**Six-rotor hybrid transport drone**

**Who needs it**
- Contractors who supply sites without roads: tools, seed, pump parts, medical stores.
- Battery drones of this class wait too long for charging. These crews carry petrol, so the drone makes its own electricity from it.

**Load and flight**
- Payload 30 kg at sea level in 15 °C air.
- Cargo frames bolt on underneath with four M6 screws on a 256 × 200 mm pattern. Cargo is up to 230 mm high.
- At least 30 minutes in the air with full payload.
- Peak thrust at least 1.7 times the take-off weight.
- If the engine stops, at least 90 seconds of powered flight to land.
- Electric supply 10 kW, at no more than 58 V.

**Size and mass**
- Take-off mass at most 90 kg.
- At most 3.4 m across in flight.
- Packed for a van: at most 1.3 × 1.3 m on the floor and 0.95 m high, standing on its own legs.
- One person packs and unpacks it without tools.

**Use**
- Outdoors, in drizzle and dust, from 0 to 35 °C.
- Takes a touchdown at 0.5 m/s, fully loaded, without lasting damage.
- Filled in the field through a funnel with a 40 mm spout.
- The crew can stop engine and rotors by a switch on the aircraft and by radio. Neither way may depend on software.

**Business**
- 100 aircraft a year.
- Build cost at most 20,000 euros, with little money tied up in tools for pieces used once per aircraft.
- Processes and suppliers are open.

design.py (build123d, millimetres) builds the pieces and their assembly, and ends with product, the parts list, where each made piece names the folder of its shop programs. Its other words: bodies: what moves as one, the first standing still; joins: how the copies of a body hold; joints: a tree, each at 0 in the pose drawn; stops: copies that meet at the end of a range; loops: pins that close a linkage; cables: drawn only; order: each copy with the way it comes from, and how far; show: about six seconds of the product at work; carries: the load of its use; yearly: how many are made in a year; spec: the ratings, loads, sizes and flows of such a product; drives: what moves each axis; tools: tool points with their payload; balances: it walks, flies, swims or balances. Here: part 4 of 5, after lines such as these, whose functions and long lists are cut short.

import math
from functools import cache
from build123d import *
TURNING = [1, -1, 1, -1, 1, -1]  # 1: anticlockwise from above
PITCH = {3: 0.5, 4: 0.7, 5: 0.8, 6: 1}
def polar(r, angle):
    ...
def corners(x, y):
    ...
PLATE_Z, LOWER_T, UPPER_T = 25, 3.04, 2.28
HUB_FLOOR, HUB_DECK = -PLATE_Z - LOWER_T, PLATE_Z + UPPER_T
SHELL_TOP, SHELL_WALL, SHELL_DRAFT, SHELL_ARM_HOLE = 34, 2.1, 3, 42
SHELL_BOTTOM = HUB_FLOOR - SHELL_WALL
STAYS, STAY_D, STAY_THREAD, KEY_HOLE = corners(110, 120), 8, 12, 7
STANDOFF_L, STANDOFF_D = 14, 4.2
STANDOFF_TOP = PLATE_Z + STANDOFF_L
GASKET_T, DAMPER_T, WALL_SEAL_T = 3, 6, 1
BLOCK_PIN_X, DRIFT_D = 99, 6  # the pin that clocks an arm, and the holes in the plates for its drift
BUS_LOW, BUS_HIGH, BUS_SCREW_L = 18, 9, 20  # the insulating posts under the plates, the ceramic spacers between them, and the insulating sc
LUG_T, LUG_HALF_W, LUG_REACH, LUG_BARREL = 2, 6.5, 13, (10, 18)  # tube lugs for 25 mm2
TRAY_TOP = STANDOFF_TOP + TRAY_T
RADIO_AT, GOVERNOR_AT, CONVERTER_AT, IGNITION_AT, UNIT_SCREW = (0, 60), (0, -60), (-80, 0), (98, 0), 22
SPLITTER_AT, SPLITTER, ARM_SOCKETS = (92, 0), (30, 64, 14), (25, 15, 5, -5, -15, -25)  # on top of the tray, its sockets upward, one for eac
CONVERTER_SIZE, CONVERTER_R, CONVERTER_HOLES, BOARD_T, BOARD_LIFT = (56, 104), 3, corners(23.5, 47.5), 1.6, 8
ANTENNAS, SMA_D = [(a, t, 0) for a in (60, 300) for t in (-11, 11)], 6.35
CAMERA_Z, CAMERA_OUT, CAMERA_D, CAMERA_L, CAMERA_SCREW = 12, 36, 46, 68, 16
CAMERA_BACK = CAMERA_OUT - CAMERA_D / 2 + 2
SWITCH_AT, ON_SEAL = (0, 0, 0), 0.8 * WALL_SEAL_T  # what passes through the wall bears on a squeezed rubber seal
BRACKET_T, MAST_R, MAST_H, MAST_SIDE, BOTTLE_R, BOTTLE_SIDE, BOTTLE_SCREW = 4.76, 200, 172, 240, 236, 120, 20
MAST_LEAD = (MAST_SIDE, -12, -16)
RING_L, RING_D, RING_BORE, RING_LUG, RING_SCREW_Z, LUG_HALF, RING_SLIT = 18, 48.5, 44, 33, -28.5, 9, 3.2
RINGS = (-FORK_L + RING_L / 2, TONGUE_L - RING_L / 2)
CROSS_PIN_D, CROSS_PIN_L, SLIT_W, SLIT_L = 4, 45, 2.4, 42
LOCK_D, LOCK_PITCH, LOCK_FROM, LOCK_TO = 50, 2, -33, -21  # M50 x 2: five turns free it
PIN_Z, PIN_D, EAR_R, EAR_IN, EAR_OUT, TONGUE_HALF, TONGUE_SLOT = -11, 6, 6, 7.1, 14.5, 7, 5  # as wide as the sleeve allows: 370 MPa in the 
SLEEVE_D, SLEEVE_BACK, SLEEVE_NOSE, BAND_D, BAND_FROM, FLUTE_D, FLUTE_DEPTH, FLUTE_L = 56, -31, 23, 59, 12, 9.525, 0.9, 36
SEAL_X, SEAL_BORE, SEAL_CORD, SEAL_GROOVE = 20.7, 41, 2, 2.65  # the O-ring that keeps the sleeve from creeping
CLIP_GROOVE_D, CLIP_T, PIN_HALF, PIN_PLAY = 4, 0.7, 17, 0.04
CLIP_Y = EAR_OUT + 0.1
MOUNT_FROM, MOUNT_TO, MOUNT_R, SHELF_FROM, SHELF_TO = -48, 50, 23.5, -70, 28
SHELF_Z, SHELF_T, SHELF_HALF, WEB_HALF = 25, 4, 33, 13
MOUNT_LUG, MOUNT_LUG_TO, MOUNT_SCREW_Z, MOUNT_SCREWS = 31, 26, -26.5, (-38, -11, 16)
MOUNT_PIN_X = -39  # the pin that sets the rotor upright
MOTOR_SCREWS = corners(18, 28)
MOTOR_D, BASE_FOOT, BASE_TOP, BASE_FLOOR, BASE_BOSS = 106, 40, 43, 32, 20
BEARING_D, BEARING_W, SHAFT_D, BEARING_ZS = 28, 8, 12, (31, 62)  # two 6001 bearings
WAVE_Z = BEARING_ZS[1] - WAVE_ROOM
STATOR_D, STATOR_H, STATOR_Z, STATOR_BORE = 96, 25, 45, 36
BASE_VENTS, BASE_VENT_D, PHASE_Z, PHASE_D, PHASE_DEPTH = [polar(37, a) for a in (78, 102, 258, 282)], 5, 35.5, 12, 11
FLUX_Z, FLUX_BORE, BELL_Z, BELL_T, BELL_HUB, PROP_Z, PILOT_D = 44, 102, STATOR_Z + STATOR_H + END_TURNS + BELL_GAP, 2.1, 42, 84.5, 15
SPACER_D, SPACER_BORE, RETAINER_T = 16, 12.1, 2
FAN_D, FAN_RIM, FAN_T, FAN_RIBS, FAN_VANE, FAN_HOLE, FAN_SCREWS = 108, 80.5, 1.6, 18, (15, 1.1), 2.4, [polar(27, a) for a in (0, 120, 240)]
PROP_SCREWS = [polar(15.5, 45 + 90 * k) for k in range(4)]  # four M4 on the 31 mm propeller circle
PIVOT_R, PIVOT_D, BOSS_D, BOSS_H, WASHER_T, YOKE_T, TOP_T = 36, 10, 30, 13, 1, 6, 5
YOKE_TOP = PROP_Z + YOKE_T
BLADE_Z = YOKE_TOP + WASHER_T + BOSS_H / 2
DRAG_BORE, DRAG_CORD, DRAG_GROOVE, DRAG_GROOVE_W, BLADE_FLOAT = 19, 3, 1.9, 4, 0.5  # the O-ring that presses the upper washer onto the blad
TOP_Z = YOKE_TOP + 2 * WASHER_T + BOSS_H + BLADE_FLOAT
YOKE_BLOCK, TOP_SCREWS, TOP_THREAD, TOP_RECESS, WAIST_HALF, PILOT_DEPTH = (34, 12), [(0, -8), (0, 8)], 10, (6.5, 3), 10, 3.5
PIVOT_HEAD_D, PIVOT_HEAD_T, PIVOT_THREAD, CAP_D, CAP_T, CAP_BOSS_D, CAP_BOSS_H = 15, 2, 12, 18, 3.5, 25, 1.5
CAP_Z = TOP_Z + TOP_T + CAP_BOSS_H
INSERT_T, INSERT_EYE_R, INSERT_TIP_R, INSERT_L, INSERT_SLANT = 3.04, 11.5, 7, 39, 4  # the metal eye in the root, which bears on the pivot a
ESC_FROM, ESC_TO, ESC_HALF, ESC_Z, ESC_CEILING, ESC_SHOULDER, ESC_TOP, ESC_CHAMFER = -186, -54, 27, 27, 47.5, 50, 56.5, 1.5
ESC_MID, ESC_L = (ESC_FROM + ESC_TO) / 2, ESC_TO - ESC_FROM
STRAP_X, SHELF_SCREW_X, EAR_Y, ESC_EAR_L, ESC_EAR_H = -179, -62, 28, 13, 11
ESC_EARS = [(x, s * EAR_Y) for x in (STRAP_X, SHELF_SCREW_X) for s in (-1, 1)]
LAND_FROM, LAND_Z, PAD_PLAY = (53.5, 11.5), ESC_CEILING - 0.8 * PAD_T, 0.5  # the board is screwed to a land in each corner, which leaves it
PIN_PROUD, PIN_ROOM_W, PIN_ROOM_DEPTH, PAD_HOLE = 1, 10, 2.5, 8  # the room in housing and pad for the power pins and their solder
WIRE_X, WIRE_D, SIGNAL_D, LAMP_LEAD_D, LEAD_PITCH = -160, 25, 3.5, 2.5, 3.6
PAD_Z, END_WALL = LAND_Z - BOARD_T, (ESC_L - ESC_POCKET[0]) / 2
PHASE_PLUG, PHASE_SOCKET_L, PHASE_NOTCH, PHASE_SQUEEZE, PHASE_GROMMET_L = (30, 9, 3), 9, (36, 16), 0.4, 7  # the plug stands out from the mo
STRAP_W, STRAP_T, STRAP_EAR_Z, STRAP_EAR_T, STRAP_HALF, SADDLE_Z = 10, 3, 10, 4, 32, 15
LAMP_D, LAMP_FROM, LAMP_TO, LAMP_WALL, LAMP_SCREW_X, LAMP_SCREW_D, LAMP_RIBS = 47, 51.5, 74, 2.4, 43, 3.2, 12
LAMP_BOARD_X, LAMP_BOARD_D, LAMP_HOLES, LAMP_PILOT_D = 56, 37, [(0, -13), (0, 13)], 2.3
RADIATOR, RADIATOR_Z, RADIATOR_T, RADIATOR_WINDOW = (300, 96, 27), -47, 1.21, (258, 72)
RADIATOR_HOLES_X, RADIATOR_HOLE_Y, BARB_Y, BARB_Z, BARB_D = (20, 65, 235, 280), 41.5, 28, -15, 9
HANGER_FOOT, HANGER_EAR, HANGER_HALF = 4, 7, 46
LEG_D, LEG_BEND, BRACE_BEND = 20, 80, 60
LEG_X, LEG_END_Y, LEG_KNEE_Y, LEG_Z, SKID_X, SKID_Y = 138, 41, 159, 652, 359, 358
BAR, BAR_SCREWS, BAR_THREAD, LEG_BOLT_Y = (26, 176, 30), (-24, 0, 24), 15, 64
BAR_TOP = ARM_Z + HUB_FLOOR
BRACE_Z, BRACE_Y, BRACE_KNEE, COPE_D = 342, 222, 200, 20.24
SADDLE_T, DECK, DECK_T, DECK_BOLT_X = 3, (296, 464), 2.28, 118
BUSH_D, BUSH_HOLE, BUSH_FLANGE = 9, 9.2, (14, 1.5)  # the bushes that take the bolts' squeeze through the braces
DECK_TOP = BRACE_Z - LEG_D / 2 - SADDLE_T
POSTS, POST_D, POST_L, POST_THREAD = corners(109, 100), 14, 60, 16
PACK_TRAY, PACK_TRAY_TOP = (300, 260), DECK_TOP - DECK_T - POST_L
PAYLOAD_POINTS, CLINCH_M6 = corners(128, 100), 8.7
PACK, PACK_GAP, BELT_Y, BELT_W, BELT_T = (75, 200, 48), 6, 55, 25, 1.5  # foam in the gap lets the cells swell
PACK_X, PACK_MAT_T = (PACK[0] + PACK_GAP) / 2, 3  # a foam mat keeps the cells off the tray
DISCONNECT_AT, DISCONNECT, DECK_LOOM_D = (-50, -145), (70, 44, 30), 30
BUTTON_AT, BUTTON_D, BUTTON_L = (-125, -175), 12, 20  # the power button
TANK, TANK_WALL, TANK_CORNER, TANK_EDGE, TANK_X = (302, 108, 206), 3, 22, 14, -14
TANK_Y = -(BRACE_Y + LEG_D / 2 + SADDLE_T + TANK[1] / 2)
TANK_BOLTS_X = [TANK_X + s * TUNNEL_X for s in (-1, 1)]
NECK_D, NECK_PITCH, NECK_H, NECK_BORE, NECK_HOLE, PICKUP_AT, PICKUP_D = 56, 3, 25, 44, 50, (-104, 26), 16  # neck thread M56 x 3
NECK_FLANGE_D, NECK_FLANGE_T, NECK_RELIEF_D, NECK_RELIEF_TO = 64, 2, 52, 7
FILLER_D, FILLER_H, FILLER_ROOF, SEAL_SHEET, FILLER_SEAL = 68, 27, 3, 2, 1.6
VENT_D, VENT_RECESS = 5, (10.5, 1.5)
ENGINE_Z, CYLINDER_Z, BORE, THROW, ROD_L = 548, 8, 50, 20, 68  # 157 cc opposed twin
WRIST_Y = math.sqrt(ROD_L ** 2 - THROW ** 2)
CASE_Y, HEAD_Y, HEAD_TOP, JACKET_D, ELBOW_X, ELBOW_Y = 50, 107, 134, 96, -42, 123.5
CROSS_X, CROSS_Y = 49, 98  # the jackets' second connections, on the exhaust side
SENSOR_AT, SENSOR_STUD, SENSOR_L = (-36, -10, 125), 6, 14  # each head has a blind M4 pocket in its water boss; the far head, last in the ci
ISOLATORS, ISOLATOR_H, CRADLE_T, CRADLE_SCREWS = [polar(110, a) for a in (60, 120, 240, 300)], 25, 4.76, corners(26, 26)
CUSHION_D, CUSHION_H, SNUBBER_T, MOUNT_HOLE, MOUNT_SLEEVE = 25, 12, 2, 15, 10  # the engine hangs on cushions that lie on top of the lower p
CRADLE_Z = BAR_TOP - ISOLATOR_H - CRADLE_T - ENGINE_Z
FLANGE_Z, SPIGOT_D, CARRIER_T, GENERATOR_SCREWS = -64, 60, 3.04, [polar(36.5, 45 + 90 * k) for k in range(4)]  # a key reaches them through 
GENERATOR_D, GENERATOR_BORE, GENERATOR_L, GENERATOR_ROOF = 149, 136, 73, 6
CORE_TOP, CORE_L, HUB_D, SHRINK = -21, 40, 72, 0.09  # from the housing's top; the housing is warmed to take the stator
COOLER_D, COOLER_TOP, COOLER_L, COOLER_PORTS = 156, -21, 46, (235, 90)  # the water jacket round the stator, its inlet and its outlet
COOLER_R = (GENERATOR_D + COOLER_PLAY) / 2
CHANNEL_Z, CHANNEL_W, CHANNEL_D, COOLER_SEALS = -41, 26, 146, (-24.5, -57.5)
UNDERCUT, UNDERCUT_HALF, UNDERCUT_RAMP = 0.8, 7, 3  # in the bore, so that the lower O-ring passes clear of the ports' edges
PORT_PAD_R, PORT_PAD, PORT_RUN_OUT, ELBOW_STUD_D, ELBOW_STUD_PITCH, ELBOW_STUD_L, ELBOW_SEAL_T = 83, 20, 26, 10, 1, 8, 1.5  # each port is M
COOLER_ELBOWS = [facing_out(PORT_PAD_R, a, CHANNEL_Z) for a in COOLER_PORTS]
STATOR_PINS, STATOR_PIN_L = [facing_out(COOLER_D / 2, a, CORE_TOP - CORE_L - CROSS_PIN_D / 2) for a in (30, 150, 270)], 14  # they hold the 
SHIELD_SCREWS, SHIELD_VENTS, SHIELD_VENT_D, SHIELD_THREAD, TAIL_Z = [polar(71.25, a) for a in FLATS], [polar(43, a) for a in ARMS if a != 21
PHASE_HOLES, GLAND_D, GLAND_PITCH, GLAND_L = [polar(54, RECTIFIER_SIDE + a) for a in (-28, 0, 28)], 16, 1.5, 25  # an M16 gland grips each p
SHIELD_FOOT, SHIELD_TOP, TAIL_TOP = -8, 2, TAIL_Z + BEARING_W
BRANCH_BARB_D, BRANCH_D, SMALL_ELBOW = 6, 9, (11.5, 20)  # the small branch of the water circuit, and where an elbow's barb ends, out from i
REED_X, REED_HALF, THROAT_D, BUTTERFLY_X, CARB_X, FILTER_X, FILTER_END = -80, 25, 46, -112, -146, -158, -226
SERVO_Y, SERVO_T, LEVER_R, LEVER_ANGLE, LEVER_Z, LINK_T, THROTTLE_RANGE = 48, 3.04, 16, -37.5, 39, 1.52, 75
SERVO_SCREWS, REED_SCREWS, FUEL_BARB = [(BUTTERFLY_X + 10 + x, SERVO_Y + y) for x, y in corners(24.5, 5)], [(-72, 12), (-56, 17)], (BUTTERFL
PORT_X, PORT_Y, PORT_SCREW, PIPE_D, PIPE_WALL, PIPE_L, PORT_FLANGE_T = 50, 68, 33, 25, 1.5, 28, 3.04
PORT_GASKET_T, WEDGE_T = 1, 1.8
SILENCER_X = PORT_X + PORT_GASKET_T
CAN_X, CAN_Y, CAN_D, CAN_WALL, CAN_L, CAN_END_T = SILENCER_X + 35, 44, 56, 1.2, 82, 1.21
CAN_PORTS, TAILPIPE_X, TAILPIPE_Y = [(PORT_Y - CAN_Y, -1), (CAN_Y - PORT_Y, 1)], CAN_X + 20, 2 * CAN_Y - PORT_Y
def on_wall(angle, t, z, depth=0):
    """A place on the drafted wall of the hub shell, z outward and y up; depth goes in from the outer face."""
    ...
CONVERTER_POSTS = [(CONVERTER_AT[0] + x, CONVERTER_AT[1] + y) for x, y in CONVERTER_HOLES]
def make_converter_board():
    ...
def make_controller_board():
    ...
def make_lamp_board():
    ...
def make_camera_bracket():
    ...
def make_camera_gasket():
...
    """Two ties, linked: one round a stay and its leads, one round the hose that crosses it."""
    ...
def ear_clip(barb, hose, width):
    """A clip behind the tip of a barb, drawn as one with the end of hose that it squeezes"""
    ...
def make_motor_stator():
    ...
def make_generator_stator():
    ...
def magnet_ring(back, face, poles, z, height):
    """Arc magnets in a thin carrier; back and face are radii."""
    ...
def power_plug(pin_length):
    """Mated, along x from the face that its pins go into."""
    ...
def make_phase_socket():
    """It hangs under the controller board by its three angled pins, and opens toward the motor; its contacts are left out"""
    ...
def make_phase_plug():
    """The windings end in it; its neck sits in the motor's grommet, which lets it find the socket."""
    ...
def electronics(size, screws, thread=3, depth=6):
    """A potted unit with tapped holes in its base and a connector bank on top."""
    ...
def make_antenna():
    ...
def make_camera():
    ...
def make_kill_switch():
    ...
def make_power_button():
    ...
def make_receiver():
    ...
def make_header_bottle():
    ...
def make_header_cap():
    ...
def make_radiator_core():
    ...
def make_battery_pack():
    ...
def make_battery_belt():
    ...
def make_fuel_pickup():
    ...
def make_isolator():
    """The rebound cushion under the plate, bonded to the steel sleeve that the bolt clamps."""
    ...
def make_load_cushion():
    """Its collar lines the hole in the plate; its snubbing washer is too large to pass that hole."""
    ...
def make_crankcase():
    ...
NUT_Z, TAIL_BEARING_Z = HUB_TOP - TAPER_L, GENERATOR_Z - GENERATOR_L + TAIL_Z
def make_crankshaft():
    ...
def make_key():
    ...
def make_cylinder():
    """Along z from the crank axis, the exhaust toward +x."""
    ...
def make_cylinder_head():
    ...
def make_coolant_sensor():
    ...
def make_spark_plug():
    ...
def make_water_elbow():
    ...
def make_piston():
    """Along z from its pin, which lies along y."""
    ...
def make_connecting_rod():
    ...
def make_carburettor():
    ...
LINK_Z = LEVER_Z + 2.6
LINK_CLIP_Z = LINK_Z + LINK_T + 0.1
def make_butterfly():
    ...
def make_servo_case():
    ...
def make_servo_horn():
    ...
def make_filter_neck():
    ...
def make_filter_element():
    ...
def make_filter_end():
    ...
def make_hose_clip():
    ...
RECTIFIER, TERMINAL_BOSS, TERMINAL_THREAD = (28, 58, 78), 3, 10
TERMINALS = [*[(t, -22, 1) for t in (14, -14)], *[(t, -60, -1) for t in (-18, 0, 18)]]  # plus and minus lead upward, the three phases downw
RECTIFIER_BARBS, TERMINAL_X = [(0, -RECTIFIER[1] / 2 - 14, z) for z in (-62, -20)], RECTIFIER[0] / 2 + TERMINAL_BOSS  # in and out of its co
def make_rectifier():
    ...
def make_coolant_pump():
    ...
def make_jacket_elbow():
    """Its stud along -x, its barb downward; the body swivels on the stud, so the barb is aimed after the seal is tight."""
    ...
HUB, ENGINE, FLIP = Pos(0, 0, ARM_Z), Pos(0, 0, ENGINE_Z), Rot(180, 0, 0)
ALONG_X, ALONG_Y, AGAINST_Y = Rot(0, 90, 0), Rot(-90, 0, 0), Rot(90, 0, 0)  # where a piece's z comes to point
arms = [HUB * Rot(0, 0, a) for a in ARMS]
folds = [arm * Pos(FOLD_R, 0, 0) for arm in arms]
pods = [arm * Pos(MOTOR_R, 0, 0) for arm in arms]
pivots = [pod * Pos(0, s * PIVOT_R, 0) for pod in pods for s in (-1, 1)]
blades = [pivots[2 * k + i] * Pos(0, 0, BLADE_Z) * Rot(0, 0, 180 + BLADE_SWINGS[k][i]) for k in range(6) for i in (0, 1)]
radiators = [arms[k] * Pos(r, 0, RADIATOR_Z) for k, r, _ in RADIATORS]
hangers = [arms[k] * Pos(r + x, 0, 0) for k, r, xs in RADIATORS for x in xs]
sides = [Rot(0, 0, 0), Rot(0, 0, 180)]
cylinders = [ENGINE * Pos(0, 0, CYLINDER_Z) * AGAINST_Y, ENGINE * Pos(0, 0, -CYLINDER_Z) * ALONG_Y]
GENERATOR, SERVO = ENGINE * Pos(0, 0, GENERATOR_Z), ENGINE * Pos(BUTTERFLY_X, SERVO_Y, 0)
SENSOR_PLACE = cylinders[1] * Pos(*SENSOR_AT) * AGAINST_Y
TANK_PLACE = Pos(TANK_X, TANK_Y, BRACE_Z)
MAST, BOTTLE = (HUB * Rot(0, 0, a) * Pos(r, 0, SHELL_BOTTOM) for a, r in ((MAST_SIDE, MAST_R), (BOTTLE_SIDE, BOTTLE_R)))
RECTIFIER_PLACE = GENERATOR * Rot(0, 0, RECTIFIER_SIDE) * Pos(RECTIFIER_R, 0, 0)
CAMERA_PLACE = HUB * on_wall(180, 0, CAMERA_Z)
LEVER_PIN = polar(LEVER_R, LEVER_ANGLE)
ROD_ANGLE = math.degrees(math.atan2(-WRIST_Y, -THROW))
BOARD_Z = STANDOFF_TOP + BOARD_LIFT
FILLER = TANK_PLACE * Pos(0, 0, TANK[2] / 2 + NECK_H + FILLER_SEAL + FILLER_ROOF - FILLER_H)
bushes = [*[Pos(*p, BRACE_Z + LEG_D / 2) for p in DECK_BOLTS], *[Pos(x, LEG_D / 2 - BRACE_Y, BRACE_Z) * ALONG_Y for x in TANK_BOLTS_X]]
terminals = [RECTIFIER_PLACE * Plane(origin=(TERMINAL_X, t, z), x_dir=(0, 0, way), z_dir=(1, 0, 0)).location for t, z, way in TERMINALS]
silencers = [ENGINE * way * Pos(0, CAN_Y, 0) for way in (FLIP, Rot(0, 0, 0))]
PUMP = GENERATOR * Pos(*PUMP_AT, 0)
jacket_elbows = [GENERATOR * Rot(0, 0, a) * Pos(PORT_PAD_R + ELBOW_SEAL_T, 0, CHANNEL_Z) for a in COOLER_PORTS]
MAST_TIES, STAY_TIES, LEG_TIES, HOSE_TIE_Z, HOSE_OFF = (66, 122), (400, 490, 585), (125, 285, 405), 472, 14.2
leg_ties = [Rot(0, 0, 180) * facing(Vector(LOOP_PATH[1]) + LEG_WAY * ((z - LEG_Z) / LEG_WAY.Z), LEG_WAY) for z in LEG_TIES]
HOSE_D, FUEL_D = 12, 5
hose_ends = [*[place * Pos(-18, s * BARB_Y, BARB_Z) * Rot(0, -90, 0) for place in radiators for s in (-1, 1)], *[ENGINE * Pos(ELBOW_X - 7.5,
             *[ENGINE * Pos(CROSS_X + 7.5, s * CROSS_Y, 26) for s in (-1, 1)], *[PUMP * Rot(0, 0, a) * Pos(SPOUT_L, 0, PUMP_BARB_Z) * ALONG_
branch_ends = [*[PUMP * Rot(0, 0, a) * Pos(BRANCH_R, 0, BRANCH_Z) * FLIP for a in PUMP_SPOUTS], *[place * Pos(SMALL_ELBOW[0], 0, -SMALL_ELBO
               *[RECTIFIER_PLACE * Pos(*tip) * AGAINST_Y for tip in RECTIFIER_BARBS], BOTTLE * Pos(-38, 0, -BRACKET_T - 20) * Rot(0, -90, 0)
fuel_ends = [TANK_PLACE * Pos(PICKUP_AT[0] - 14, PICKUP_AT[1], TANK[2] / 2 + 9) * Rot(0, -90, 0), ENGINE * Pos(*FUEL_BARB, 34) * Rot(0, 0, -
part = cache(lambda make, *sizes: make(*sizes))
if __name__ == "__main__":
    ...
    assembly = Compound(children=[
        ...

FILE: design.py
        HUB * Pos(*SPLITTER_AT, TRAY_TOP) * Rot(0, 0, 180) * electronics(SPLITTER, []),  # Signal splitter-1
        *[HUB * Pos(*p, STANDOFF_TOP) * part(bush, 3, STANDOFF_D, BOARD_LIFT) for p in CONVERTER_POSTS],  # Board standoff
        HUB * Pos(*CONVERTER_AT, BOARD_Z) * make_converter_board(),  # Converter board-1
        *[HUB * Pos(*p, BOARD_Z + BOARD_T) * button_screw(3, 6) for p in CONVERTER_POSTS],  # Converter screw
        HUB * Pos(*IGNITION_AT, HUB_FLOOR) * FLIP * electronics((44, 36, 28), [(0, -UNIT_SCREW / 2), (0, UNIT_SCREW / 2)]),  # Ignition unit-1
        *[HUB * Pos(IGNITION_AT[0], s * UNIT_SCREW / 2, -PLATE_Z) * button_screw(3, 8) for s in (-1, 1)],  # Ignition screw
        *[HUB * on_wall(*p) * part(make_antenna) for p in ANTENNAS],  # Antenna
        *[HUB * on_wall(*p, SHELL_WALL) * FLIP * nut(SMA_D, 8, 2) for p in ANTENNAS],  # Antenna nut
        *[HUB * on_wall(*p) * part(bush, 6.4, 10, WALL_SEAL_T) for p in [*ANTENNAS, SWITCH_AT]],  # Sealing washer
        CAMERA_PLACE * make_camera_gasket(),  # Camera gasket-1
        CAMERA_PLACE * Pos(0, 0, ON_SEAL) * make_camera_bracket(),  # Camera bracket-1
        CAMERA_PLACE * make_camera(),  # Camera-1
        *[CAMERA_PLACE * Pos(s * CAMERA_SCREW, 0, -SHELL_WALL) * FLIP * button_screw(3, 25) for s in (-1, 1)],  # Camera screw
        HUB * on_wall(*SWITCH_AT) * make_kill_switch(),  # Kill switch-1
        HUB * on_wall(*SWITCH_AT, -ON_SEAL) * nut(6, 10, 3.2),  # Switch nut-1
        HUB * Rot(0, 0, MAST_SIDE) * Pos(0, 0, SHELL_BOTTOM - BRACKET_T) * make_mast_bracket(),  # Mast bracket-1
        MAST * make_receiver(),  # Satellite receiver-1
        MAST * Pos(0, 0, -BRACKET_T) * FLIP * button_screw(4, 12),  # Mast screw-1
        *[MAST * Pos(0, 0, z) * Rot(0, 0, -90) * part(cable_tie, 4.4, 4.2) for z in MAST_TIES],  # Mast tie
        HUB * on_wall(*MAST_LEAD, SHELL_WALL) * barbed_grommet(6.5, SHELL_WALL, 3),  # Lead grommet-1
        # ---- arms and folds
        *[arm * part(make_root_tube) for arm in arms],  # Root tube
        *[arm * Pos(BLOCK_PIN_X, 0, 0) * part(bush, 2.4, CROSS_PIN_D, CROSS_PIN_L, -CROSS_PIN_L / 2) for arm in arms],  # Root pin
        *[arm * part(make_root_fairing) for arm in arms],  # Root fairing
        *[fold * part(make_hinge_fork) for fold in folds],  # Hinge fork
        *[fold * part(make_hinge_tongue) for fold in folds],  # Hinge tongue
        *[fold * part(make_lock_sleeve) for fold in folds],  # Lock sleeve
        *[fold * Pos(SEAL_X, 0, 0) * ALONG_X * part(o_ring, SEAL_BORE, SEAL_CORD) for fold in folds],  # Sleeve seal
        *[fold * Pos(0, 0, PIN_Z) * ALONG_Y * part(make_hinge_pin) for fold in folds],  # Hinge pin
        *[fold * Pos(0, y, PIN_Z) * ALONG_Y * Rot(0, 0, -90) * part(e_clip, CLIP_GROOVE_D, 9, CLIP_T) for fold in folds for y in (-CLIP_Y - CLIP_T, CLIP_Y)],  # Hinge clip
        *[fold * Pos(x, 0, 0) * part(make_clamp_ring) for fold in folds for x in RINGS],  # Clamp ring
        *[fold * Pos(x, -LUG_HALF, RING_SCREW_Z) * AGAINST_Y * cap_screw(4, 16) for fold in folds for x in RINGS],  # Ring screw
        *[fold * Pos(x, 0, 0) * ALONG_Y * part(bush, 2.4, CROSS_PIN_D, CROSS_PIN_L, -CROSS_PIN_L / 2) for fold in folds for x in RINGS],  # Cross pin
        *[arm * part(make_outer_tube) for arm in arms],  # Outer tube
        # ---- motors
        *[pod * part(make_motor_mount) for pod in pods],  # Motor mount
        *[pod * Pos(MOUNT_PIN_X, 0, 0) * ALONG_Y * part(bush, 2.4, CROSS_PIN_D, CROSS_PIN_L, -CROSS_PIN_L / 2) for pod in pods],  # Mount pin
        *[pod * Pos(x, -LUG_HALF, MOUNT_SCREW_Z) * AGAINST_Y * cap_screw(4, 16) for pod in pods for x in MOUNT_SCREWS],  # Mount screw
        *[pod * part(make_motor_base) for pod in pods],  # Motor base
        *[pod * Pos(-MOTOR_D / 2, 0, PHASE_Z) * ALONG_X * part(bush, PHASE_D - 1, PHASE_D, PHASE_GROMMET_L) for pod in pods],  # Phase grommet
        *[pod * part(make_phase_plug) for pod in pods],  # Phase plug
        *[pod * Pos(*p, SHELF_Z - SHELF_T) * FLIP * cap_screw(4, 10) for pod in pods for p in MOTOR_SCREWS],  # Motor screw
        *[pod * part(make_motor_stator) for pod in pods],  # Motor stator
        *[pod * Pos(0, 0, z) * part(bush, 17.7, BEARING_D, BEARING_W) for pod in pods for z in BEARING_ZS],  # Motor bearing outer ring
        *[pod * Pos(0, 0, z) * part(bush, SHAFT_D, 17.1, BEARING_W) for pod in pods for z in BEARING_ZS],  # Motor bearing inner ring
        *[pod * Pos(0, 0, WAVE_Z) * part(make_wave_washer) for pod in pods],  # Wave washer
        *[pod * Pos(0, 0, BEARING_ZS[0] + BEARING_W) * part(make_bearing_spacer) for pod in pods],  # Bearing spacer
        *[pod * Pos(0, 0, BEARING_ZS[1] + BEARING_W) * part(make_bell_spacer) for pod in pods],  # Bell spacer
        *[pod * part(make_motor_shaft) for pod in pods],  # Motor shaft
        *[pod * Pos(0, 0, BEARING_ZS[0] - RETAINER_T) * part(make_shaft_retainer) for pod in pods],  # Shaft retainer
        *[pod * Pos(0, 0, BEARING_ZS[0] - RETAINER_T) * FLIP * button_screw(5, 12) for pod in pods],  # Retaining screw
        *[pod * part(make_rotor_bell) for pod in pods],  # Rotor bell
        *[pod * part(make_flux_ring) for pod in pods],  # Flux ring
        *[pod * part(magnet_ring, FLUX_BORE / 2 - 0.03, STATOR_D / 2 + 0.5, 42, STATOR_Z, STATOR_H + 0.5) for pod in pods],  # Motor magnets
        *[pod * part(make_fan_cover) for pod in pods],  # Fan cover
        *[pod * Pos(*p, BELL_Z) * FLIP * tapping_screw(2.2, 6.5) for pod in pods for p in FAN_SCREWS],  # Fan screw
        # ---- propellers
        *[pod * part(make_propeller_yoke) for pod in pods],  # Propeller yoke
        *[pod * Pos(*p, YOKE_TOP) * cap_screw(4, 14) for pod in pods for p in PROP_SCREWS],  # Yoke screw
        *[pivot * part(make_pivot_pin) for pivot in pivots],  # Pivot pin
        *[pivot * Pos(0, 0, z) * part(make_friction_washer) for pivot in pivots for z in (YOKE_TOP, BLADE_Z + BOSS_H / 2)],  # Friction washer
        *[pivot * Pos(0, 0, TOP_Z + DRAG_GROOVE - DRAG_CORD / 2) * part(o_ring, DRAG_BORE, DRAG_CORD) for pivot in pivots],  # Drag ring
        *[place * part(make_anticlockwise_blade) for i, place in enumerate(blades) if TURNING[i // 2] > 0],  # Anticlockwise blade
        *[place * part(make_clockwise_blade) for i, place in enumerate(blades) if TURNING[i // 2] < 0],  # Clockwise blade
        *[place * Rot(0 if TURNING[i // 2] > 0 else 180, 0, 0) * Pos(0, 0, -INSERT_T / 2) * part(make_blade_insert) for i, place in enumerate(blades)],  # Blade insert
        *[pod * part(make_propeller_plate) for pod in pods],  # Propeller plate
        *[pod * Pos(*p, TOP_Z + TOP_T - TOP_RECESS[1]) * cap_screw(3, 10) for pod in pods for p in TOP_SCREWS],  # Plate screw
        *[pivot * Pos(0, 0, CAP_Z) * part(make_pivot_cap) for pivot in pivots],  # Pivot cap
        *[pivot * Pos(0, 0, CAP_Z + CAP_T) * part(countersunk_screw, 5, 12) for pivot in pivots],  # Pivot screw
        # ---- speed controllers and lamps
        *[pod * part(make_controller_housing) for pod in pods],  # Controller housing
        *[pod * part(make_controller_saddle) for pod in pods],  # Controller saddle
        *[pod * Pos(0, 0, ESC_Z) * part(make_controller_gasket) for pod in pods],  # Controller gasket
        *[pod * Plane.YZ.offset(ESC_TO - END_WALL).location * Pos(0, PHASE_Z, 0) * part(make_lead_seal) for pod in pods],  # Lead seal
        *[pod * Pos(ESC_MID, 0, ESC_CEILING) * FLIP * part(make_thermal_pad) for pod in pods],  # Thermal pad
        *[pod * Pos(ESC_MID, 0, LAND_Z) * FLIP * part(make_controller_board) for pod in pods],  # Controller board
        *[pod * Pos(WIRE_X, 0, PAD_Z) * ALONG_X * Rot(90, 0, 0) * part(power_plug, BOARD_T + PIN_PROUD) for pod in pods],  # Board plug
        *[pod * part(make_phase_socket) for pod in pods],  # Phase socket
        *[pod * Pos(*p, PAD_Z) * FLIP * button_screw(3, 6) for pod in pods for p in ESC_BOARD_SCREWS],  # Board screw
        *[place * part(make_tube_strap) for place in [pod * Pos(STRAP_X, 0, 0) for pod in pods] + [hanger * FLIP for hanger in hangers]],  # Tube strap
        *[pod * Pos(*p, STRAP_EAR_Z) * FLIP * cap_screw(3, 25) for pod in pods for p in ESC_EARS[:2]],  # Strap screw
        *[pod * Pos(*p, SHELF_Z - SHELF_T) * FLIP * cap_screw(3, 14) for pod in pods for p in ESC_EARS[2:]],  # Shelf screw
        *[pod * part(make_lamp_holder) for pod in pods],  # Lamp holder
        *[pod * Pos(LAMP_SCREW_X, s * MOUNT_R, 0) * way * tapping_screw(2.9, 9.5) for pod in pods for s, way in ((-1, AGAINST_Y), (1, ALONG_Y))],  # Holder screw
        *[pod * Pos(LAMP_BOARD_X, 0, 0) * ALONG_X * Rot(0, 0, 90) * part(make_lamp_board) for pod in pods],  # Lamp board
        *[pod * Pos(LAMP_BOARD_X + BOARD_T, 0, z) * ALONG_X * tapping_screw(2.2, 6.5) for pod in pods for _, z in LAMP_HOLES],  # Lamp screw
        *[pod * Pos(LAMP_FROM, 0, 0) * ALONG_X * part(make_lamp_lens) for pod in pods],  # Lamp lens
        # ---- cooling
        *[place * part(make_radiator_housing) for place in radiators],  # Radiator housing
        *[place * part(make_radiator_core) for place in radiators],  # Radiator core
        *[place * part(make_radiator_hanger) for place in hangers],  # Radiator hanger
        *[place * Pos(0, s * RADIATOR_HOLE_Y, RADIATOR_Z + HANGER_FOOT) * cap_screw(3, 10) for place in hangers for s in (-1, 1)],  # Hanger foot screw
        *[place * Pos(0, s * EAR_Y, -STRAP_EAR_Z) * cap_screw(3, 12) for place in hangers for s in (-1, 1)],  # Hanger strap screw
        HUB * Rot(0, 0, BOTTLE_SIDE) * Pos(0, 0, SHELL_BOTTOM - BRACKET_T) * make_bottle_bracket(),  # Bottle bracket-1
        BOTTLE * Pos(0, 0, -BRACKET_T) * make_header_bottle(),  # Header bottle-1
        BOTTLE * Pos(0, 0, -BRACKET_T) * make_header_cap(),  # Header cap-1
        *[BOTTLE * Pos(0, s * BOTTLE_SCREW, 0) * button_screw(3, 10) for s in (-1, 1)],  # Bottle screw
        PUMP * make_coolant_pump(),  # Coolant pump-1
        *[place * part(ear_clip, BARB_D, HOSE_D, 7) for place in hose_ends],  # Hose clip
        *[place * part(ear_clip, BRANCH_BARB_D, BRANCH_D, 6) for place in branch_ends],  # Branch clip
        *[place * part(ear_clip, 4, FUEL_D, 5) for place in fuel_ends],  # Fuel clip
        # ---- landing gear, deck, packs and tank
        *[Pos(s * LEG_X, 0, BAR_TOP) * part(make_leg_socket) for s in (-1, 1)],  # Leg socket
        *[HUB * Pos(s * LEG_X, y, -PLATE_Z) * cap_screw(6, 16) for s in (-1, 1) for y in BAR_SCREWS],  # Socket screw
        *[side * part(make_landing_loop) for side in sides],  # Landing loop
        *[side * part(make_loop_brace) for side in sides],  # Loop brace
        *[side * Pos(LEG_X + BAR[0] / 2, s * LEG_BOLT_Y, LEG_Z) * ALONG_X * cap_screw(5, 35) for side in sides for s in (-1, 1)],  # Leg bolt
        *[side * Pos(LEG_X - BAR[0] / 2, s * LEG_BOLT_Y, LEG_Z) * ALONG_X * FLIP * nut(5, 8, 4.7, 6.2) for side in sides for s in (-1, 1)],  # Leg nut
        Pos(0, 0, DECK_TOP - DECK_T) * make_deck(),  # Deck-1
        *[Pos(*p, DECK_TOP) * part(make_deck_saddle) for p in DECK_BOLTS],  # Deck saddle
        *[place * part(make_brace_bush) for place in bushes],  # Brace bush
        *[place * Pos(0, 0, BUSH_FLANGE[1]) * button_screw(6, 35) for place in bushes[:4]],  # Deck bolt
        *[Pos(*p, DECK_TOP - DECK_T) * FLIP * nut(6, 10, 5.2, 7) for p in DECK_BOLTS],  # Deck nut
        *[Pos(*p, DECK_TOP) * part(make_deck_stay) for p in STAYS],  # Deck stay
        *[Pos(*STAYS[0], z) * part(cable_tie, STAY_D, 2.6) for z in STAY_TIES],  # Stay tie
        Pos(*STAYS[0], HOSE_TIE_Z) * make_hose_tie(),  # Hose tie-1
        *[place * part(cable_tie, LEG_D, 0) for place in leg_ties],  # Leg tie
        *[HUB * Pos(*p, -PLATE_Z) * cap_screw(4, 14) for p in STAYS],  # Upper stay screw
        *[Pos(*p, DECK_TOP - DECK_T) * FLIP * cap_screw(4, 12) for p in STAYS],  # Lower stay screw
        *[Pos(*p, PACK_TRAY_TOP) * part(make_tray_post) for p in POSTS],  # Tray post
        *[Pos(*p, z) * way * button_screw(6, 16) for z, way in ((DECK_TOP, Rot(0, 0, 0)), (PACK_TRAY_TOP - DECK_T, FLIP)) for p in POSTS],  # Post screw
        Pos(0, 0, PACK_TRAY_TOP - DECK_T) * make_battery_tray(),  # Battery tray-1
        *[Pos(*p, PACK_TRAY_TOP) * part(clinch_nut) for p in PAYLOAD_POINTS],  # Payload nut
        Pos(0, 0, PACK_TRAY_TOP) * make_pack_mat(),  # Pack mat-1
        *[Pos(s * PACK_X, 0, PACK_TRAY_TOP + PACK_MAT_T) * part(make_battery_pack) for s in (-1, 1)],  # Battery pack
        Pos(-PACK_GAP / 2, 0, PACK_TRAY_TOP + PACK_MAT_T + PACK[2] / 2) * ALONG_X * make_pack_spacer(),  # Pack spacer-1
        *[Pos(0, s * BELT_Y, PACK_TRAY_TOP) * part(make_battery_belt) for s in (-1, 1)],  # Battery belt
        Pos(*DISCONNECT_AT, DECK_TOP) * electronics(DISCONNECT, [(-UNIT_SCREW, 0), (UNIT_SCREW, 0)]),  # Battery disconnect-1
        *[Pos(*p, DECK_TOP - DECK_T) * FLIP * button_screw(3, 6) for p in DISCONNECT_SCREWS],  # Disconnect screw
        Pos(*BUTTON_AT, DECK_TOP) * make_power_button(),  # Power button-1
        Pos(*BUTTON_AT, DECK_TOP - DECK_T) * FLIP * nut(BUTTON_D, 14, 2.5),  # Button nut-1
        TANK_PLACE * make_fuel_tank(),  # Fuel tank-1
        TANK_PLACE * Pos(0, 0, TANK[2] / 2) * make_tank_neck(),  # Tank neck-1
        FILLER * make_filler_cap(),  # Filler cap-1

        FILLER * Pos(0, 0, FILLER_H - FILLER_ROOF) * barbed_grommet(VENT_D, FILLER_ROOF - VENT_RECESS[1], 1),  # Vent valve-1
        TANK_PLACE * Pos(0, 0, TANK[2] / 2 + NECK_H + FILLER_SEAL - SEAL_SHEET) * make_filler_seal(),  # Filler seal-1
        TANK_PLACE * Pos(*PICKUP_AT, TANK[2] / 2) * make_fuel_pickup(),  # Fuel pickup-1
        TANK_PLACE * Pos(*PICKUP_AT, TANK[2] / 2 - TANK_WALL) * barbed_grommet(PICKUP_D, TANK_WALL, 12),  # Pickup grommet-1
        *[Pos(x, TANK_Y, BRACE_Z) * AGAINST_Y * part(make_tank_cone) for x in TANK_BOLTS_X],  # Tank cone
        *[Pos(x, TANK_Y, BRACE_Z) * ALONG_Y * part(make_tank_saddle) for x in TANK_BOLTS_X],  # Tank saddle
        *[Pos(x, TANK_Y - CONE_TO, BRACE_Z) * AGAINST_Y * cap_screw(6, 100) for x in TANK_BOLTS_X],  # Tank bolt
        *[place * Pos(0, 0, BUSH_FLANGE[1]) * nut(6, 10, 5.2, 7) for place in bushes[4:]],  # Tank nut
        # ---- engine
        ENGINE * Pos(0, 0, CRADLE_Z) * make_engine_cradle(),  # Engine cradle-1
        *[Pos(*p, BAR_TOP - ISOLATOR_H) * part(make_isolator) for p in ISOLATORS],  # Isolator
        *[HUB * Pos(*p, -PLATE_Z) * part(make_load_cushion) for p in ISOLATORS],  # Load cushion
        *[HUB * Pos(*p, CUSHION_H + SNUBBER_T - PLATE_Z) * nut(6, 10, 5.2, 7) for p in ISOLATORS],  # Isolator nut
        *[ENGINE * Pos(*p, CRADLE_Z) * FLIP * cap_screw(6, 55) for p in ISOLATORS],  # Isolator screw
        *[ENGINE * Pos(*p, CRADLE_Z + CRADLE_T) * cap_screw(6, 16) for p in CRADLE_SCREWS],  # Cradle screw
        ENGINE * make_crankcase(),  # Crankcase-1
        ENGINE * make_crankshaft(),  # Crankshaft-1
        *[ENGINE * way * part(bush, 20.06, 42, 12, 23) for way in (Rot(0, 0, 0), FLIP)],  # Main bearing
        *[ENGINE * way * part(bush, 19.2, 30.6, 7, 36) for way in (Rot(0, 0, 0), FLIP)],  # Crank seal
        *[place * part(make_cylinder) for place in cylinders],  # Cylinder
        *[place * part(make_cylinder_head) for place in cylinders],  # Cylinder head
        SENSOR_PLACE * make_coolant_sensor(),  # Coolant sensor-1
        *[place * Rot(0, 0, angle) * part(make_spark_plug) for place, angle in zip(cylinders, (55, -55))],  # Spark plug
        *[place * part(make_water_elbow) for place in [ENGINE * Pos(ELBOW_X, s * ELBOW_Y, -s * CYLINDER_Z) for s in (-1, 1)] + [ENGINE * Pos(CROSS_X, s * CROSS_Y, 0) * Rot(0, 180, 0) for s in (-1, 1)]],  # Water elbow
        *[place * Pos(0, 0, WRIST_Y) * part(make_piston) for place in cylinders],  # Piston
        *[ENGINE * side * Pos(THROW, 0, z) * Rot(0, 0, ROD_ANGLE) * part(make_connecting_rod) for side, z in zip(sides, (CYLINDER_Z, -CYLINDER_Z))],  # Connecting rod
        ENGINE * make_carburettor(),  # Carburettor-1
        ENGINE * Pos(BUTTERFLY_X, 0, 0) * make_butterfly(),  # Butterfly-1
        ENGINE * make_filter_neck(),  # Filter neck-1
        ENGINE * make_filter_element(),  # Filter element-1
        ENGINE * make_filter_end(),  # Filter end-1
        ENGINE * make_hose_clip(),  # Filter clip-1
        ENGINE * Pos(0, 0, REED_HALF) * make_servo_bracket(),  # Servo bracket-1
        *[ENGINE * Pos(*p, REED_HALF + SERVO_T) * button_screw(4, 8) for p in REED_SCREWS],  # Servo bracket screw
        SERVO * make_servo_case(),  # Servo case-1
        SERVO * make_servo_horn(),  # Servo horn-1
        *[ENGINE * Pos(*p, REED_HALF + SERVO_T + 2.5) * button_screw(3, 6) for p in SERVO_SCREWS],  # Servo screw
        SERVO * Pos(LEVER_PIN[0], LEVER_PIN[1] - SERVO_Y / 2, LINK_Z) * make_throttle_link(),  # Throttle link-1
        *[SERVO * Pos(LEVER_PIN[0], LEVER_PIN[1] + y, LINK_CLIP_Z) * part(e_clip, 3.2, 7, 0.6) for y in (0, -SERVO_Y)],  # Link clip
        *[place * Pos(CAN_X, 0, 0) * part(make_silencer_can) for place in silencers],  # Silencer can
        *[place * Pos(CAN_X, 0, 0) * ALONG_Y * part(make_silencer_baffle) for place in silencers],  # Silencer baffle
        *[place * Pos(CAN_X, s * CAN_L / 2, 0) * way * part(make_silencer_end) for place in silencers for s, way in ((-1, AGAINST_Y), (1, ALONG_Y))],  # Silencer end
        *[place * Pos(x, y, 0) * ALONG_X * part(make_silencer_pipe) for place in silencers for x, (y, _) in zip((SILENCER_X + 1, TAILPIPE_X), CAN_PORTS)],  # Silencer pipe
        *[ENGINE * Pos(PORT_X, s * PORT_Y, 0) * ALONG_X * part(make_exhaust_gasket) for s in (-1, 1)],  # Exhaust gasket
        *[ENGINE * Pos(SILENCER_X, s * PORT_Y, 0) * ALONG_X * part(make_silencer_flange) for s in (-1, 1)],  # Silencer flange
        *[ENGINE * Pos(SILENCER_X + PORT_FLANGE_T, y, z) * ALONG_X * part(bush, 5.4, 9, WEDGE_T) for y, z in corners(PORT_Y, PORT_SCREW)],  # Silencer washer
        *[ENGINE * Pos(SILENCER_X + PORT_FLANGE_T + WEDGE_T, y, z) * ALONG_X * cap_screw(5, 16) for y, z in corners(PORT_Y, PORT_SCREW)],  # Silencer screw
        # ---- generator
        GENERATOR * make_accessory_carrier(),  # Accessory carrier-1
        RECTIFIER_PLACE * make_rectifier(),  # Rectifier-1
        *[place * part(cable_lug, False) for place in terminals],  # Rectifier lug
        *[place * Pos(0, 0, LUG_T) * cap_screw(6, 10) for place in terminals],  # Terminal screw
        *[GENERATOR * Pos(*p, CARRIER_T) * cap_screw(4, 8) for p in RECTIFIER_SCREWS + PUMP_SCREWS],  # Accessory screw
        GENERATOR * make_generator_housing(),  # Generator housing-1
        GENERATOR * make_generator_jacket(),  # Generator jacket-1
        *[GENERATOR * Pos(0, 0, z) * part(o_ring, 145, SEAL_CORD) for z in COOLER_SEALS],  # Jacket seal
        *[GENERATOR * place * part(bush, 10.7, 16, ELBOW_SEAL_T) for place in COOLER_ELBOWS],  # Elbow seal
        *[place * part(make_jacket_elbow) for place in jacket_elbows],  # Jacket elbow
        *[GENERATOR * Pos(*p, -GENERATOR_ROOF) * FLIP * button_screw(6, 20) for p in GENERATOR_SCREWS],  # Housing screw
        GENERATOR * make_generator_stator(),  # Generator stator-1
        *[GENERATOR * place * part(bush, 2.4, CROSS_PIN_D, STATOR_PIN_L, -STATOR_PIN_L) for place in STATOR_PINS],  # Stator pin
        ENGINE * make_key(),  # Rotor key-1
        GENERATOR * Pos(0, 0, CORE_TOP) * make_generator_hub(),  # Generator hub-1
        GENERATOR * magnet_ring(HUB_D / 2 + 0.02, 41.2, 12, CORE_TOP - CORE_L, CORE_L),  # Generator magnets-1
        ENGINE * Pos(0, 0, NUT_Z) * FLIP * nut(16, 24, 14.8),  # Rotor nut-1
        GENERATOR * Pos(0, 0, -GENERATOR_L) * make_generator_shield(),  # Generator shield-1
        ENGINE * Pos(0, 0, TAIL_BEARING_Z) * bush(17.7, BEARING_D, BEARING_W),  # Tail bearing outer ring-1
        ENGINE * Pos(0, 0, TAIL_BEARING_Z) * bush(SHAFT_D, 17.1, BEARING_W),  # Tail bearing inner ring-1
        *[GENERATOR * Pos(*p, SHIELD_FOOT - GENERATOR_L) * FLIP * cap_screw(3, 16) for p in SHIELD_SCREWS],  # Shield screw
        *[GENERATOR * Pos(*p, SHIELD_FOOT - GENERATOR_L) * FLIP * part(make_cable_gland) for p in PHASE_HOLES],  # Phase gland
    ])


# ================================================================ the product
BLUE, BLACK, DARK, SILVER, STEEL = "#2a86cc paint", "#232326 paint", "#3a3a3e paint", "aluminium", "stainless steel"
ANODISED, GUNMETAL = "#232326 anodised aluminium", "#3a3a3e anodised aluminium"
AL6061, AL7075, AL5052, SS304 = "aluminium 6061-T6", "aluminium 7075-T6", "aluminium 5052-H32", "stainless steel 304"
ENGINE_NAME = "two-stroke opposed twin engine 157 cc 12 kW, water-cooled, with carburettor"
FILTER_NAME, SERVO_NAME = "cone air filter 46 mm with clip", "throttle servo 7.4 V 1.5 N m, 40 x 20"
ZENITH, NADIR = (0, 0, 1), (0, 0, -1)


def made(name, material, finish, **more):
    return {name: {"folder": name.lower().replace(" ", "_"), "material": material, "finish": finish, **more}}


def bought(name, what, finish, material, grams, *threads, **more):
    return {name: {"bought": what, "finish": finish, "material": material, "grams": grams, **({"threads": list(threads)} if threads else {}), **more}}


def standard(what, *names, **more):
    return {name: {"bought": what, **more} for name in names}


def thread(d, start, end, male=False, pitch=None):
    return {"male": male, "d": d, "pitch": pitch or PITCH[d], "from": list(start), "to": list(end)}


def tapped_at(d, places, z0, z1):
    return [thread(d, (*p, z0), (*p, z1)) for p in places]


UNIT_THREADS = tapped_at(3, [(-UNIT_SCREW, 0), (UNIT_SCREW, 0)], 0, 6)
pieces = {
    **made("Lower plate", AL6061, ANODISED), **made("Upper plate", AL6061, ANODISED), **made("Hub shell", "ABS", BLUE), **made("Hub cover", "ABS", BLUE), **made("Cover gasket", "foam", "#2a86cc plastic"),
    **made("Root block", AL6061, SILVER), **made("Bus plate", "copper", "copper"), **made("Avionics tray", AL5052, SILVER), **made("Autopilot damper", "foam", "grey plastic"),
    **made("Converter board", "FR4", "green plastic"), **made("Controller board", "FR4", "black plastic"), **made("Lamp board", "FR4", "white plastic"),
    **made("Camera bracket", "PA12", "#1d4f80 plastic"), **made("Camera gasket", "rubber EPDM", "black rubber"), **made("Mast bracket", AL6061, BLUE), **made("Bottle bracket", AL6061, BLUE),
    **made("Root tube", AL6061, BLUE), **made("Outer tube", AL6061, BLUE), **made("Root fairing", "ABS", BLUE), **made("Hinge tongue", AL7075, BLUE), **made("Hinge pin", "stainless steel 420", STEEL),
    **made("Hinge fork", AL7075, BLUE, threads=[thread(LOCK_D, (LOCK_FROM, 0, 0), (LOCK_TO, 0, 0), True, LOCK_PITCH)]), **made("Clamp ring", AL6061, BLUE),
    **made("Lock sleeve", AL7075, BLUE, threads=[thread(LOCK_D, (SLEEVE_BACK, 0, 0), (LOCK_TO, 0, 0), False, LOCK_PITCH)]),
    **made("Motor mount", AL6061, ANODISED), **made("Motor base", AL6061, GUNMETAL), **made("Bearing spacer", AL7075, SILVER), **made("Bell spacer", AL7075, SILVER), **made("Shaft retainer", "stainless steel 303", STEEL),
    **made("Motor shaft", "stainless steel 303", STEEL), **made("Rotor bell", AL7075, ANODISED), **made("Flux ring", "mild steel S235", DARK), **made("Fan cover", "PA6-GF30", "#383b46 plastic"),
    **made("Propeller yoke", AL7075, ANODISED), **made("Propeller plate", AL7075, GUNMETAL), **made("Pivot pin", "stainless steel 303", STEEL), **made("Pivot cap", AL7075, SILVER), **made("Friction washer", "acetal (POM)", "black plastic"),
    **made("Anticlockwise blade", "PPA-GF30", "#96979a plastic"), **made("Clockwise blade", "PPA-GF30", "#96979a plastic"),
    **made("Blade insert", AL7075, SILVER),
    **made("Controller housing", AL6061, ANODISED), **made("Controller saddle", "PA6-GF30", "black plastic"), **made("Thermal pad", "silicone", "grey plastic"), **made("Lead seal", "rubber EPDM", "black rubber"),
    **made("Controller gasket", "foam", "black plastic"), **made("Tube strap", AL6061, BLUE),  # closed-cell foam
    **made("Lamp holder", "PC", "#c9c7c0 plastic"), **made("Lamp lens", "PC", "clear"),
    **made("Radiator housing", AL5052, BLUE), **made("Radiator hanger", AL6061, BLUE),
    **made("Leg socket", AL6061, BLUE), **made("Landing loop", AL6061, BLUE), **made("Loop brace", AL6061, BLUE), **made("Deck", AL6061, BLUE), **made("Battery tray", AL6061, BLUE),
    **made("Deck saddle", "PA12", "black plastic"), **made("Brace bush", "stainless steel 303", STEEL), **made("Deck stay", AL6061, ANODISED), **made("Tray post", AL6061, BLUE), **made("Pack spacer", "foam", "black plastic"),
    **made("Pack mat", "foam", "black plastic"),
    **made("Fuel tank", "HDPE", "#2a86cc plastic"), **made("Tank neck", "HDPE", "#2a86cc plastic", threads=[thread(NECK_D, (0, 0, NECK_RELIEF_TO), (0, 0, NECK_H), True, NECK_PITCH)]),
    **made("Filler cap", "HDPE", "#2470b4 plastic", threads=[thread(NECK_D, (0, 0, 0), (0, 0, FILLER_THREAD), False, NECK_PITCH)]), **made("Filler seal", "rubber NBR", "black rubber"),
    **made("Tank cone", "PA12", "#1d4f80 plastic"), **made("Tank saddle", "PA12", "black plastic"),
    **made("Engine cradle", AL6061, ANODISED), **made("Accessory carrier", AL6061, ANODISED), **made("Generator housing", AL6061, ANODISED), **made("Generator hub", "steel C45", "zinc steel"),
    **made("Generator shield", AL6061, ANODISED, threads=[thread(GLAND_D, (*p, SHIELD_FOOT), (*p, SHIELD_TOP), False, GLAND_PITCH) for p in PHASE_HOLES]),
    **made("Generator jacket", AL6061, ANODISED, threads=[thread(ELBOW_STUD_D, *[(*polar(r, a), CHANNEL_Z) for r in (PORT_PAD_R, COOLER_R + UNDERCUT)], False, ELBOW_STUD_PITCH) for a in COOLER_PORTS]),
    **made("Silencer can", SS304, STEEL), **made("Silencer baffle", SS304, STEEL), **made("Silencer end", SS304, STEEL), **made("Silencer pipe", SS304, STEEL), **made("Silencer flange", SS304, STEEL),
    **made("Servo bracket", AL6061, ANODISED), **made("Throttle link", SS304, STEEL),

    **standard("ISO7380 M3x6", "Tray screw", "Unit screw", "Converter screw", "Servo screw", "Shell screw", "Disconnect screw", "Board screw"), **standard("ISO7380 M3x8", "Ignition screw"),
    **standard("ISO7380 M3x8", "Cover screw", finish=BLUE), **standard("ISO7380 M3x25", "Camera screw"), **standard("ISO7380 M3x10", "Bracket screw", "Bottle screw"), **standard("ISO7380 M4x12", "Mast screw"),
    **standard("ISO7380 M4x8", "Bus post screw", "Servo bracket screw"), **standard("ISO7380 M5x10", "Lower plate screw"), **standard("ISO7380 M5x12", "Retaining screw"), **standard("ISO7380 M6x16", "Post screw"), **standard("ISO7380 M6x35", "Deck bolt"),
    **standard("ISO4762 M3x10", "Plate screw", finish="blackened steel"), **standard("ISO4762 M3x10", "Hanger foot screw"), **standard("ISO4762 M3x12", "Hanger strap screw"), **standard("ISO4762 M3x16", "Shield screw"),
    **standard("ISO4762 M3x14", "Shelf screw", finish="blackened steel"), **standard("ISO4762 M3x25", "Strap screw", finish="blackened steel"), **standard("ISO4762 M4x8", "Accessory screw"),
    **standard("ISO4762 M4x10", "Motor screw", finish="blackened steel"), **standard("ISO4762 M5x10", "Upper plate screw"), **standard("ISO4762 M4x12", "Lower stay screw"), **standard("ISO4762 M4x14", "Yoke screw", finish="blackened steel"),
    **standard("ISO4762 M4x16", "Ring screw", finish=BLUE), **standard("ISO4762 M4x16", "Mount screw", finish="blackened steel"), **standard("ISO4762 M4x14", "Upper stay screw"),
    **standard("ISO4762 M5x16", "Silencer screw"), **standard("ISO4762 M5x35", "Leg bolt"), **standard("ISO4762 M5x20", "Clamp screw"), **standard("ISO4762 M6x55", "Isolator screw"),
    **standard("ISO4762 M6x16", "Socket screw", "Cradle screw", "Feed bolt"), **standard("ISO7380 M6x20", "Housing screw"), **standard("ISO4762 M6x100", "Tank bolt"), **standard("ISO10642 M5x12", "Pivot screw"),
    **standard("TAPPING 2.2x6.5", "Fan screw", "Lamp screw"), **standard("TAPPING 2.9x9.5", "Holder screw", finish="blackened steel"),
    **standard("ISO7040 M5", "Leg nut"), **standard("ISO7040 M6", "Deck nut", "Tank nut", "Isolator nut", "Feed nut"), **standard("ISO4762 M6x10", "Terminal screw"), **standard("ISO4032 M16x1.5", "Rotor nut"), **standard("CLINCH M6", "Payload nut"),
    **standard("STANDOFF M3x14", "Standoff"), **standard("STANDOFF M3x8", "Board standoff"), **standard("DIN6799 4", "Hinge clip"), **standard("DIN6799 3.2", "Link clip"), **standard("ORING 41x2", "Sleeve seal"), **standard("ORING 19x3", "Drag ring"),
    **standard("BEARING 6001", "Motor bearing outer ring", "Motor bearing inner ring", "Tail bearing outer ring", "Tail bearing inner ring"), **standard("ORING 145x2", "Jacket seal"), **standard("GLAND M16", "Phase gland"),

    **standard("coiled spring pin ISO 8750 4 x 45", "Cross pin", "Root pin", "Mount pin", finish=STEEL, material="stainless steel 420", grams=3), **bought("Stator pin", "spring pin ISO 8752 4 x 14", STEEL, "stainless steel 420", 0.8),
    **bought("Wave washer", "wave spring washer 21.5 x 27.5 x 0.3 for a 6001 bearing, 3 free, 60 N at 1.5", "blackened steel", "spring steel", 0.6, flexible=True),
    **bought("Silencer washer", "wedge-lock washer pair M5", STEEL, "stainless steel 316", 0.5),
    **bought("Rotor key", "parallel key DIN 6885 5 x 5 x 20", "steel", "steel C45", 4),
    **bought("Bus post", "insulating standoff M4 x 18 with brass inserts", "white plastic", "PA6-GF30 V0", 2, thread(4, (0, 0, 0), (0, 0, 7)), thread(4, (0, 0, BUS_LOW), (0, 0, BUS_LOW - 7))),
    **bought("Bus spacer", "ceramic spacer 4.3 x 9 x 9", "white plastic", "ceramic", 1.2), **bought("Bus screw", "insulating socket screw M4 x 20, glass-filled nylon", "white plastic", "PA6-GF30 V0", 0.6, thread(4, (0, 0, 0), (0, 0, -BUS_SCREW_L), True)),
    **bought("Bus lug", "tube cable lug 25 mm2 M6, 90 degrees, with insulating boot", "copper", "copper", 10), **bought("Rectifier lug", "tube cable lug 25 mm2 M6, straight, with insulating boot", "copper", "copper", 10),
    **bought("Arm fuse", "in-line fuse 100 A 70 V, slow, sleeved", "black plastic", "PA6", 4), **bought("Tap fuse", "solder-in holder with a plug-in micro fuse 7 A 125 V", "black plastic", "PA6", 2),
    **bought("Board plug", "XT90 keyed plug and board socket, 90 A, 120 A for ten seconds", "yellow plastic", "PA6", 15),
    **bought("Phase plug", "three-pole keyed blind-mate plug, 60 A, 120 A for ten seconds", "yellow plastic", "PA6", 10), **bought("Phase socket", "three-pole angled board socket, 60 A, 120 A for ten seconds", "yellow plastic", "PA6", 7),
    **bought("Arm plug", "XT90 keyed plug and socket, 90 A, 120 A for ten seconds", "yellow plastic", "PA6", 15), **bought("Feed grommet", "cable grommet 50", "black rubber", "rubber EPDM", 4), **bought("Loom grommet", "cable grommet 24", "black rubber", "rubber EPDM", 2),
    **bought("Autopilot", "autopilot 5 V 3 W, two supply inputs, three inertial units, barometer, CAN", "#c0281e paint", AL6061, 95), **bought("Radio", "data and video radio 2.4 GHz 12 V 8 W, four antenna ports, flight termination relay", BLACK, AL6061, 70, *UNIT_THREADS),
    **bought("Engine controller", "engine and generator controller, 36 to 100 V in, with its own 12 V 10 A converter", BLACK, AL6061, 170, *UNIT_THREADS), **bought("Signal splitter", "CAN hub with six terminated ports, which passes PWM and STOP straight through", "black plastic", "ABS", 30),
    **bought("Ignition unit", "twin CDI ignition unit 12 V 12 W", SILVER, AL6061, 130, *tapped_at(3, [(0, -UNIT_SCREW / 2), (0, UNIT_SCREW / 2)], 0, 6)),
    **bought("Antenna", "rod antenna 2.4 GHz with SMA bulkhead 1/4-36", "black plastic", "ABS", 12, thread(SMA_D, (0, 0, 0), (0, 0, -SHELL_WALL - 4), True, 0.7)),
    **bought("Kill switch", "two-pole locking-lever toggle switch 30 V 3 A, bush M6 x 0.75", "black plastic", "PA6", 6, thread(6, (0, 0, -SHELL_WALL), (0, 0, 5), True, 0.75)), **standard("ISO4035 M6x0.75", "Switch nut"),
    **bought("Power button", "sealed push button 24 V 1 A with ring lamp, bush M12 x 0.75", STEEL, SS304, 8, thread(BUTTON_D, (0, 0, 0), (0, 0, -12), True, 0.75)),
    **bought("Button nut", "panel nut M12 x 0.75", "nickel", "brass C360", 1.2, thread(BUTTON_D, (0, 0, 0), (0, 0, 2.5), False, 0.75)),
    **bought("Sealing washer", "rubber sealing washer 6.4 x 10 x 1", "black rubber", "rubber EPDM", 0.1), **bought("Antenna nut", "SMA nut 1/4-36", "brass", "brass C360", 0.4, thread(SMA_D, (0, 0, 0), (0, 0, 2), False, 0.7)),
    **bought("Camera", "flight camera 12 V 3 W, brass inserts", "black plastic", "ABS", 110, *tapped_at(3, [(-CAMERA_SCREW, 0), (CAMERA_SCREW, 0)], CAMERA_BACK, CAMERA_BACK + 10)),
    **bought("Satellite receiver", "satellite receiver and compass 5 V 1 W, on its mast with an aluminium foot", BLUE, "ABS", 70, thread(4, (0, 0, 0), (0, 0, 10))),
    **bought("Motor stator", "frameless motor 9625, 36 slots, 42 magnets, 100 rpm/V, 6.9 N m rated, 58 V 120 A peak", "copper", "electrical steel M270-35A", 650),
    **bought("Motor magnets", "frameless motor 9625, 36 slots, 42 magnets, 100 rpm/V, 6.9 N m rated, 58 V 120 A peak", "nickel", "steel", 131),
    **bought("Generator stator", "frameless starter-generator motor 136 x 40, 18 slots, 12 magnets, 58 V 11 kW", "copper", "electrical steel M270-35A", 2300), **bought("Generator magnets", "frameless starter-generator motor 136 x 40, 18 slots, 12 magnets, 58 V 11 kW", "nickel", "steel", 350),
    **bought("Rectifier", "water-cooled active rectifier and starter unit 58 V 220 A, with fuse and current sensor", "#b9b2a6 paint", AL6061, 380, *tapped_at(4, [(0, -UNIT_SCREW), (0, UNIT_SCREW)], 0, -9),
             *[thread(6, (TERMINAL_X, t, z), (TERMINAL_X - TERMINAL_THREAD, t, z)) for t, z, _ in TERMINALS]),
    **bought("Battery pack", "lithium polymer pack 7S 25.9 V 8 Ah 60 C, with cell and thermistor plug and 10 mm bullet sockets", "#1d4f80 plastic", "ABS", 1480),
    **bought("Battery belt", "hook-and-loop strap 25 mm", "black plastic", "fabric", 14, flexible=True),
    **bought("Battery disconnect", "battery management unit 14S, fed by its packs: latching solid-state disconnect 100 V 400 A with button input and precharge, fuse, 14 A charge limiter, CAN, brass inserts",
             "#c0281e plastic", "PA6-GF30 V0", 220, *UNIT_THREADS),
    **bought("Radiator core", "brazed tube and fin radiator 295 x 91 x 25", "#173a66 paint", "aluminium 3003-H14", 420, *tapped_at(3, RADIATOR_HOLES, -RADIATOR_T, -RADIATOR_T - 7)),
    **bought("Header bottle", "coolant header bottle 120 ml, neck 24-410, brass inserts", "#a9d9a0 plastic", "PP", 45, thread(24, (0, 0, 14), (0, 0, 26), True, 3.175), *tapped_at(3, [(0, -BOTTLE_SCREW), (0, BOTTLE_SCREW)], 0, -7)),
    **bought("Header cap", "relief cap 24-410, opens at 0.5 bar", "#e23c50 plastic", "PP", 6, thread(24, (0, 0, 15), (0, 0, 26), False, 3.175)),
    **bought("Coolant pump", "coolant pump 12 V 36 W, 10 litres a minute at 0.7 bar, brass inserts", "black plastic", "PA6-GF30", 190, *tapped_at(4, [(-12, 0), (12, 0)], 0, -7)),
    **bought("Fuel pickup", "fuel pickup with felt filter and level sender, push-in 12.5 mm", "black plastic", "acetal (POM)", 35), **bought("Pickup grommet", "fuel tank grommet 16", "black rubber", "rubber NBR", 2),
    **bought("Isolator", "captive mount 25 x 25: rebound cushion on its steel sleeve", "black rubber", "steel", 32), **bought("Load cushion", "captive mount 25 x 12: load cushion with its snubbing washer", "black rubber", "steel", 14),
    **bought("Jacket elbow", "swivel hose elbow M10 x 1, barb 6 mm", "brass", "brass C360", 28, thread(ELBOW_STUD_D, (0, 0, 0), (-ELBOW_STUD_L, 0, 0), True, ELBOW_STUD_PITCH)),
    **bought("Elbow seal", "bonded seal M10, 10.7 x 16 x 1.5", "zinc steel", "steel", 1),
    **bought("Mast tie", "cable tie 2.5 x 60", "black plastic", "PA6", 0.1, flexible=True), **bought("Stay tie", "cable tie 2.5 x 100", "black plastic", "PA6", 0.2, flexible=True),
    **bought("Leg tie", "cable tie 2.5 x 100", "black plastic", "PA6", 0.2, flexible=True), **bought("Hose tie", "two cable ties 2.5 x 100, linked", "black plastic", "PA6", 0.4, flexible=True),
    **bought("Crankcase", ENGINE_NAME, SILVER, "aluminium A356", 1250, *tapped_at(6, CRADLE_SCREWS, CRADLE_Z, CRADLE_Z - 12), *tapped_at(6, GENERATOR_SCREWS, FLANGE_Z, FLANGE_Z + 12), *tapped_at(4, REED_SCREWS, REED_HALF, REED_HALF - 8)),
    **bought("Crankshaft", ENGINE_NAME, "steel", "alloy steel 42CrMo4", 950, thread(16, (0, 0, NUT_Z), (0, 0, NUT_Z - 21), True, 1.5)),
    **bought("Cylinder", ENGINE_NAME, SILVER, "aluminium A356", 560, *[thread(5, (PORT_X, s * PORT_SCREW - CYLINDER_Z, PORT_Y), (PORT_X - 11, s * PORT_SCREW - CYLINDER_Z, PORT_Y)) for s in (-1, 1)]),
    **bought("Cylinder head", ENGINE_NAME, "#d4d6d4 paint", "aluminium A356", 230, thread(4, SENSOR_AT, (SENSOR_AT[0], SENSOR_AT[1] + SENSOR_STUD + 1.5, SENSOR_AT[2]))),
    **bought("Coolant sensor", "screw-in temperature sensor M4 x 6, thermistor 10k, to 200 C, with its two-core lead", STEEL, SS304, 3, thread(4, (0, 0, 0), (0, 0, -SENSOR_STUD), True)),
    **bought("Spark plug", ENGINE_NAME, STEEL, "steel", 45), **bought("Water elbow", ENGINE_NAME, "brass", "brass C360", 22),
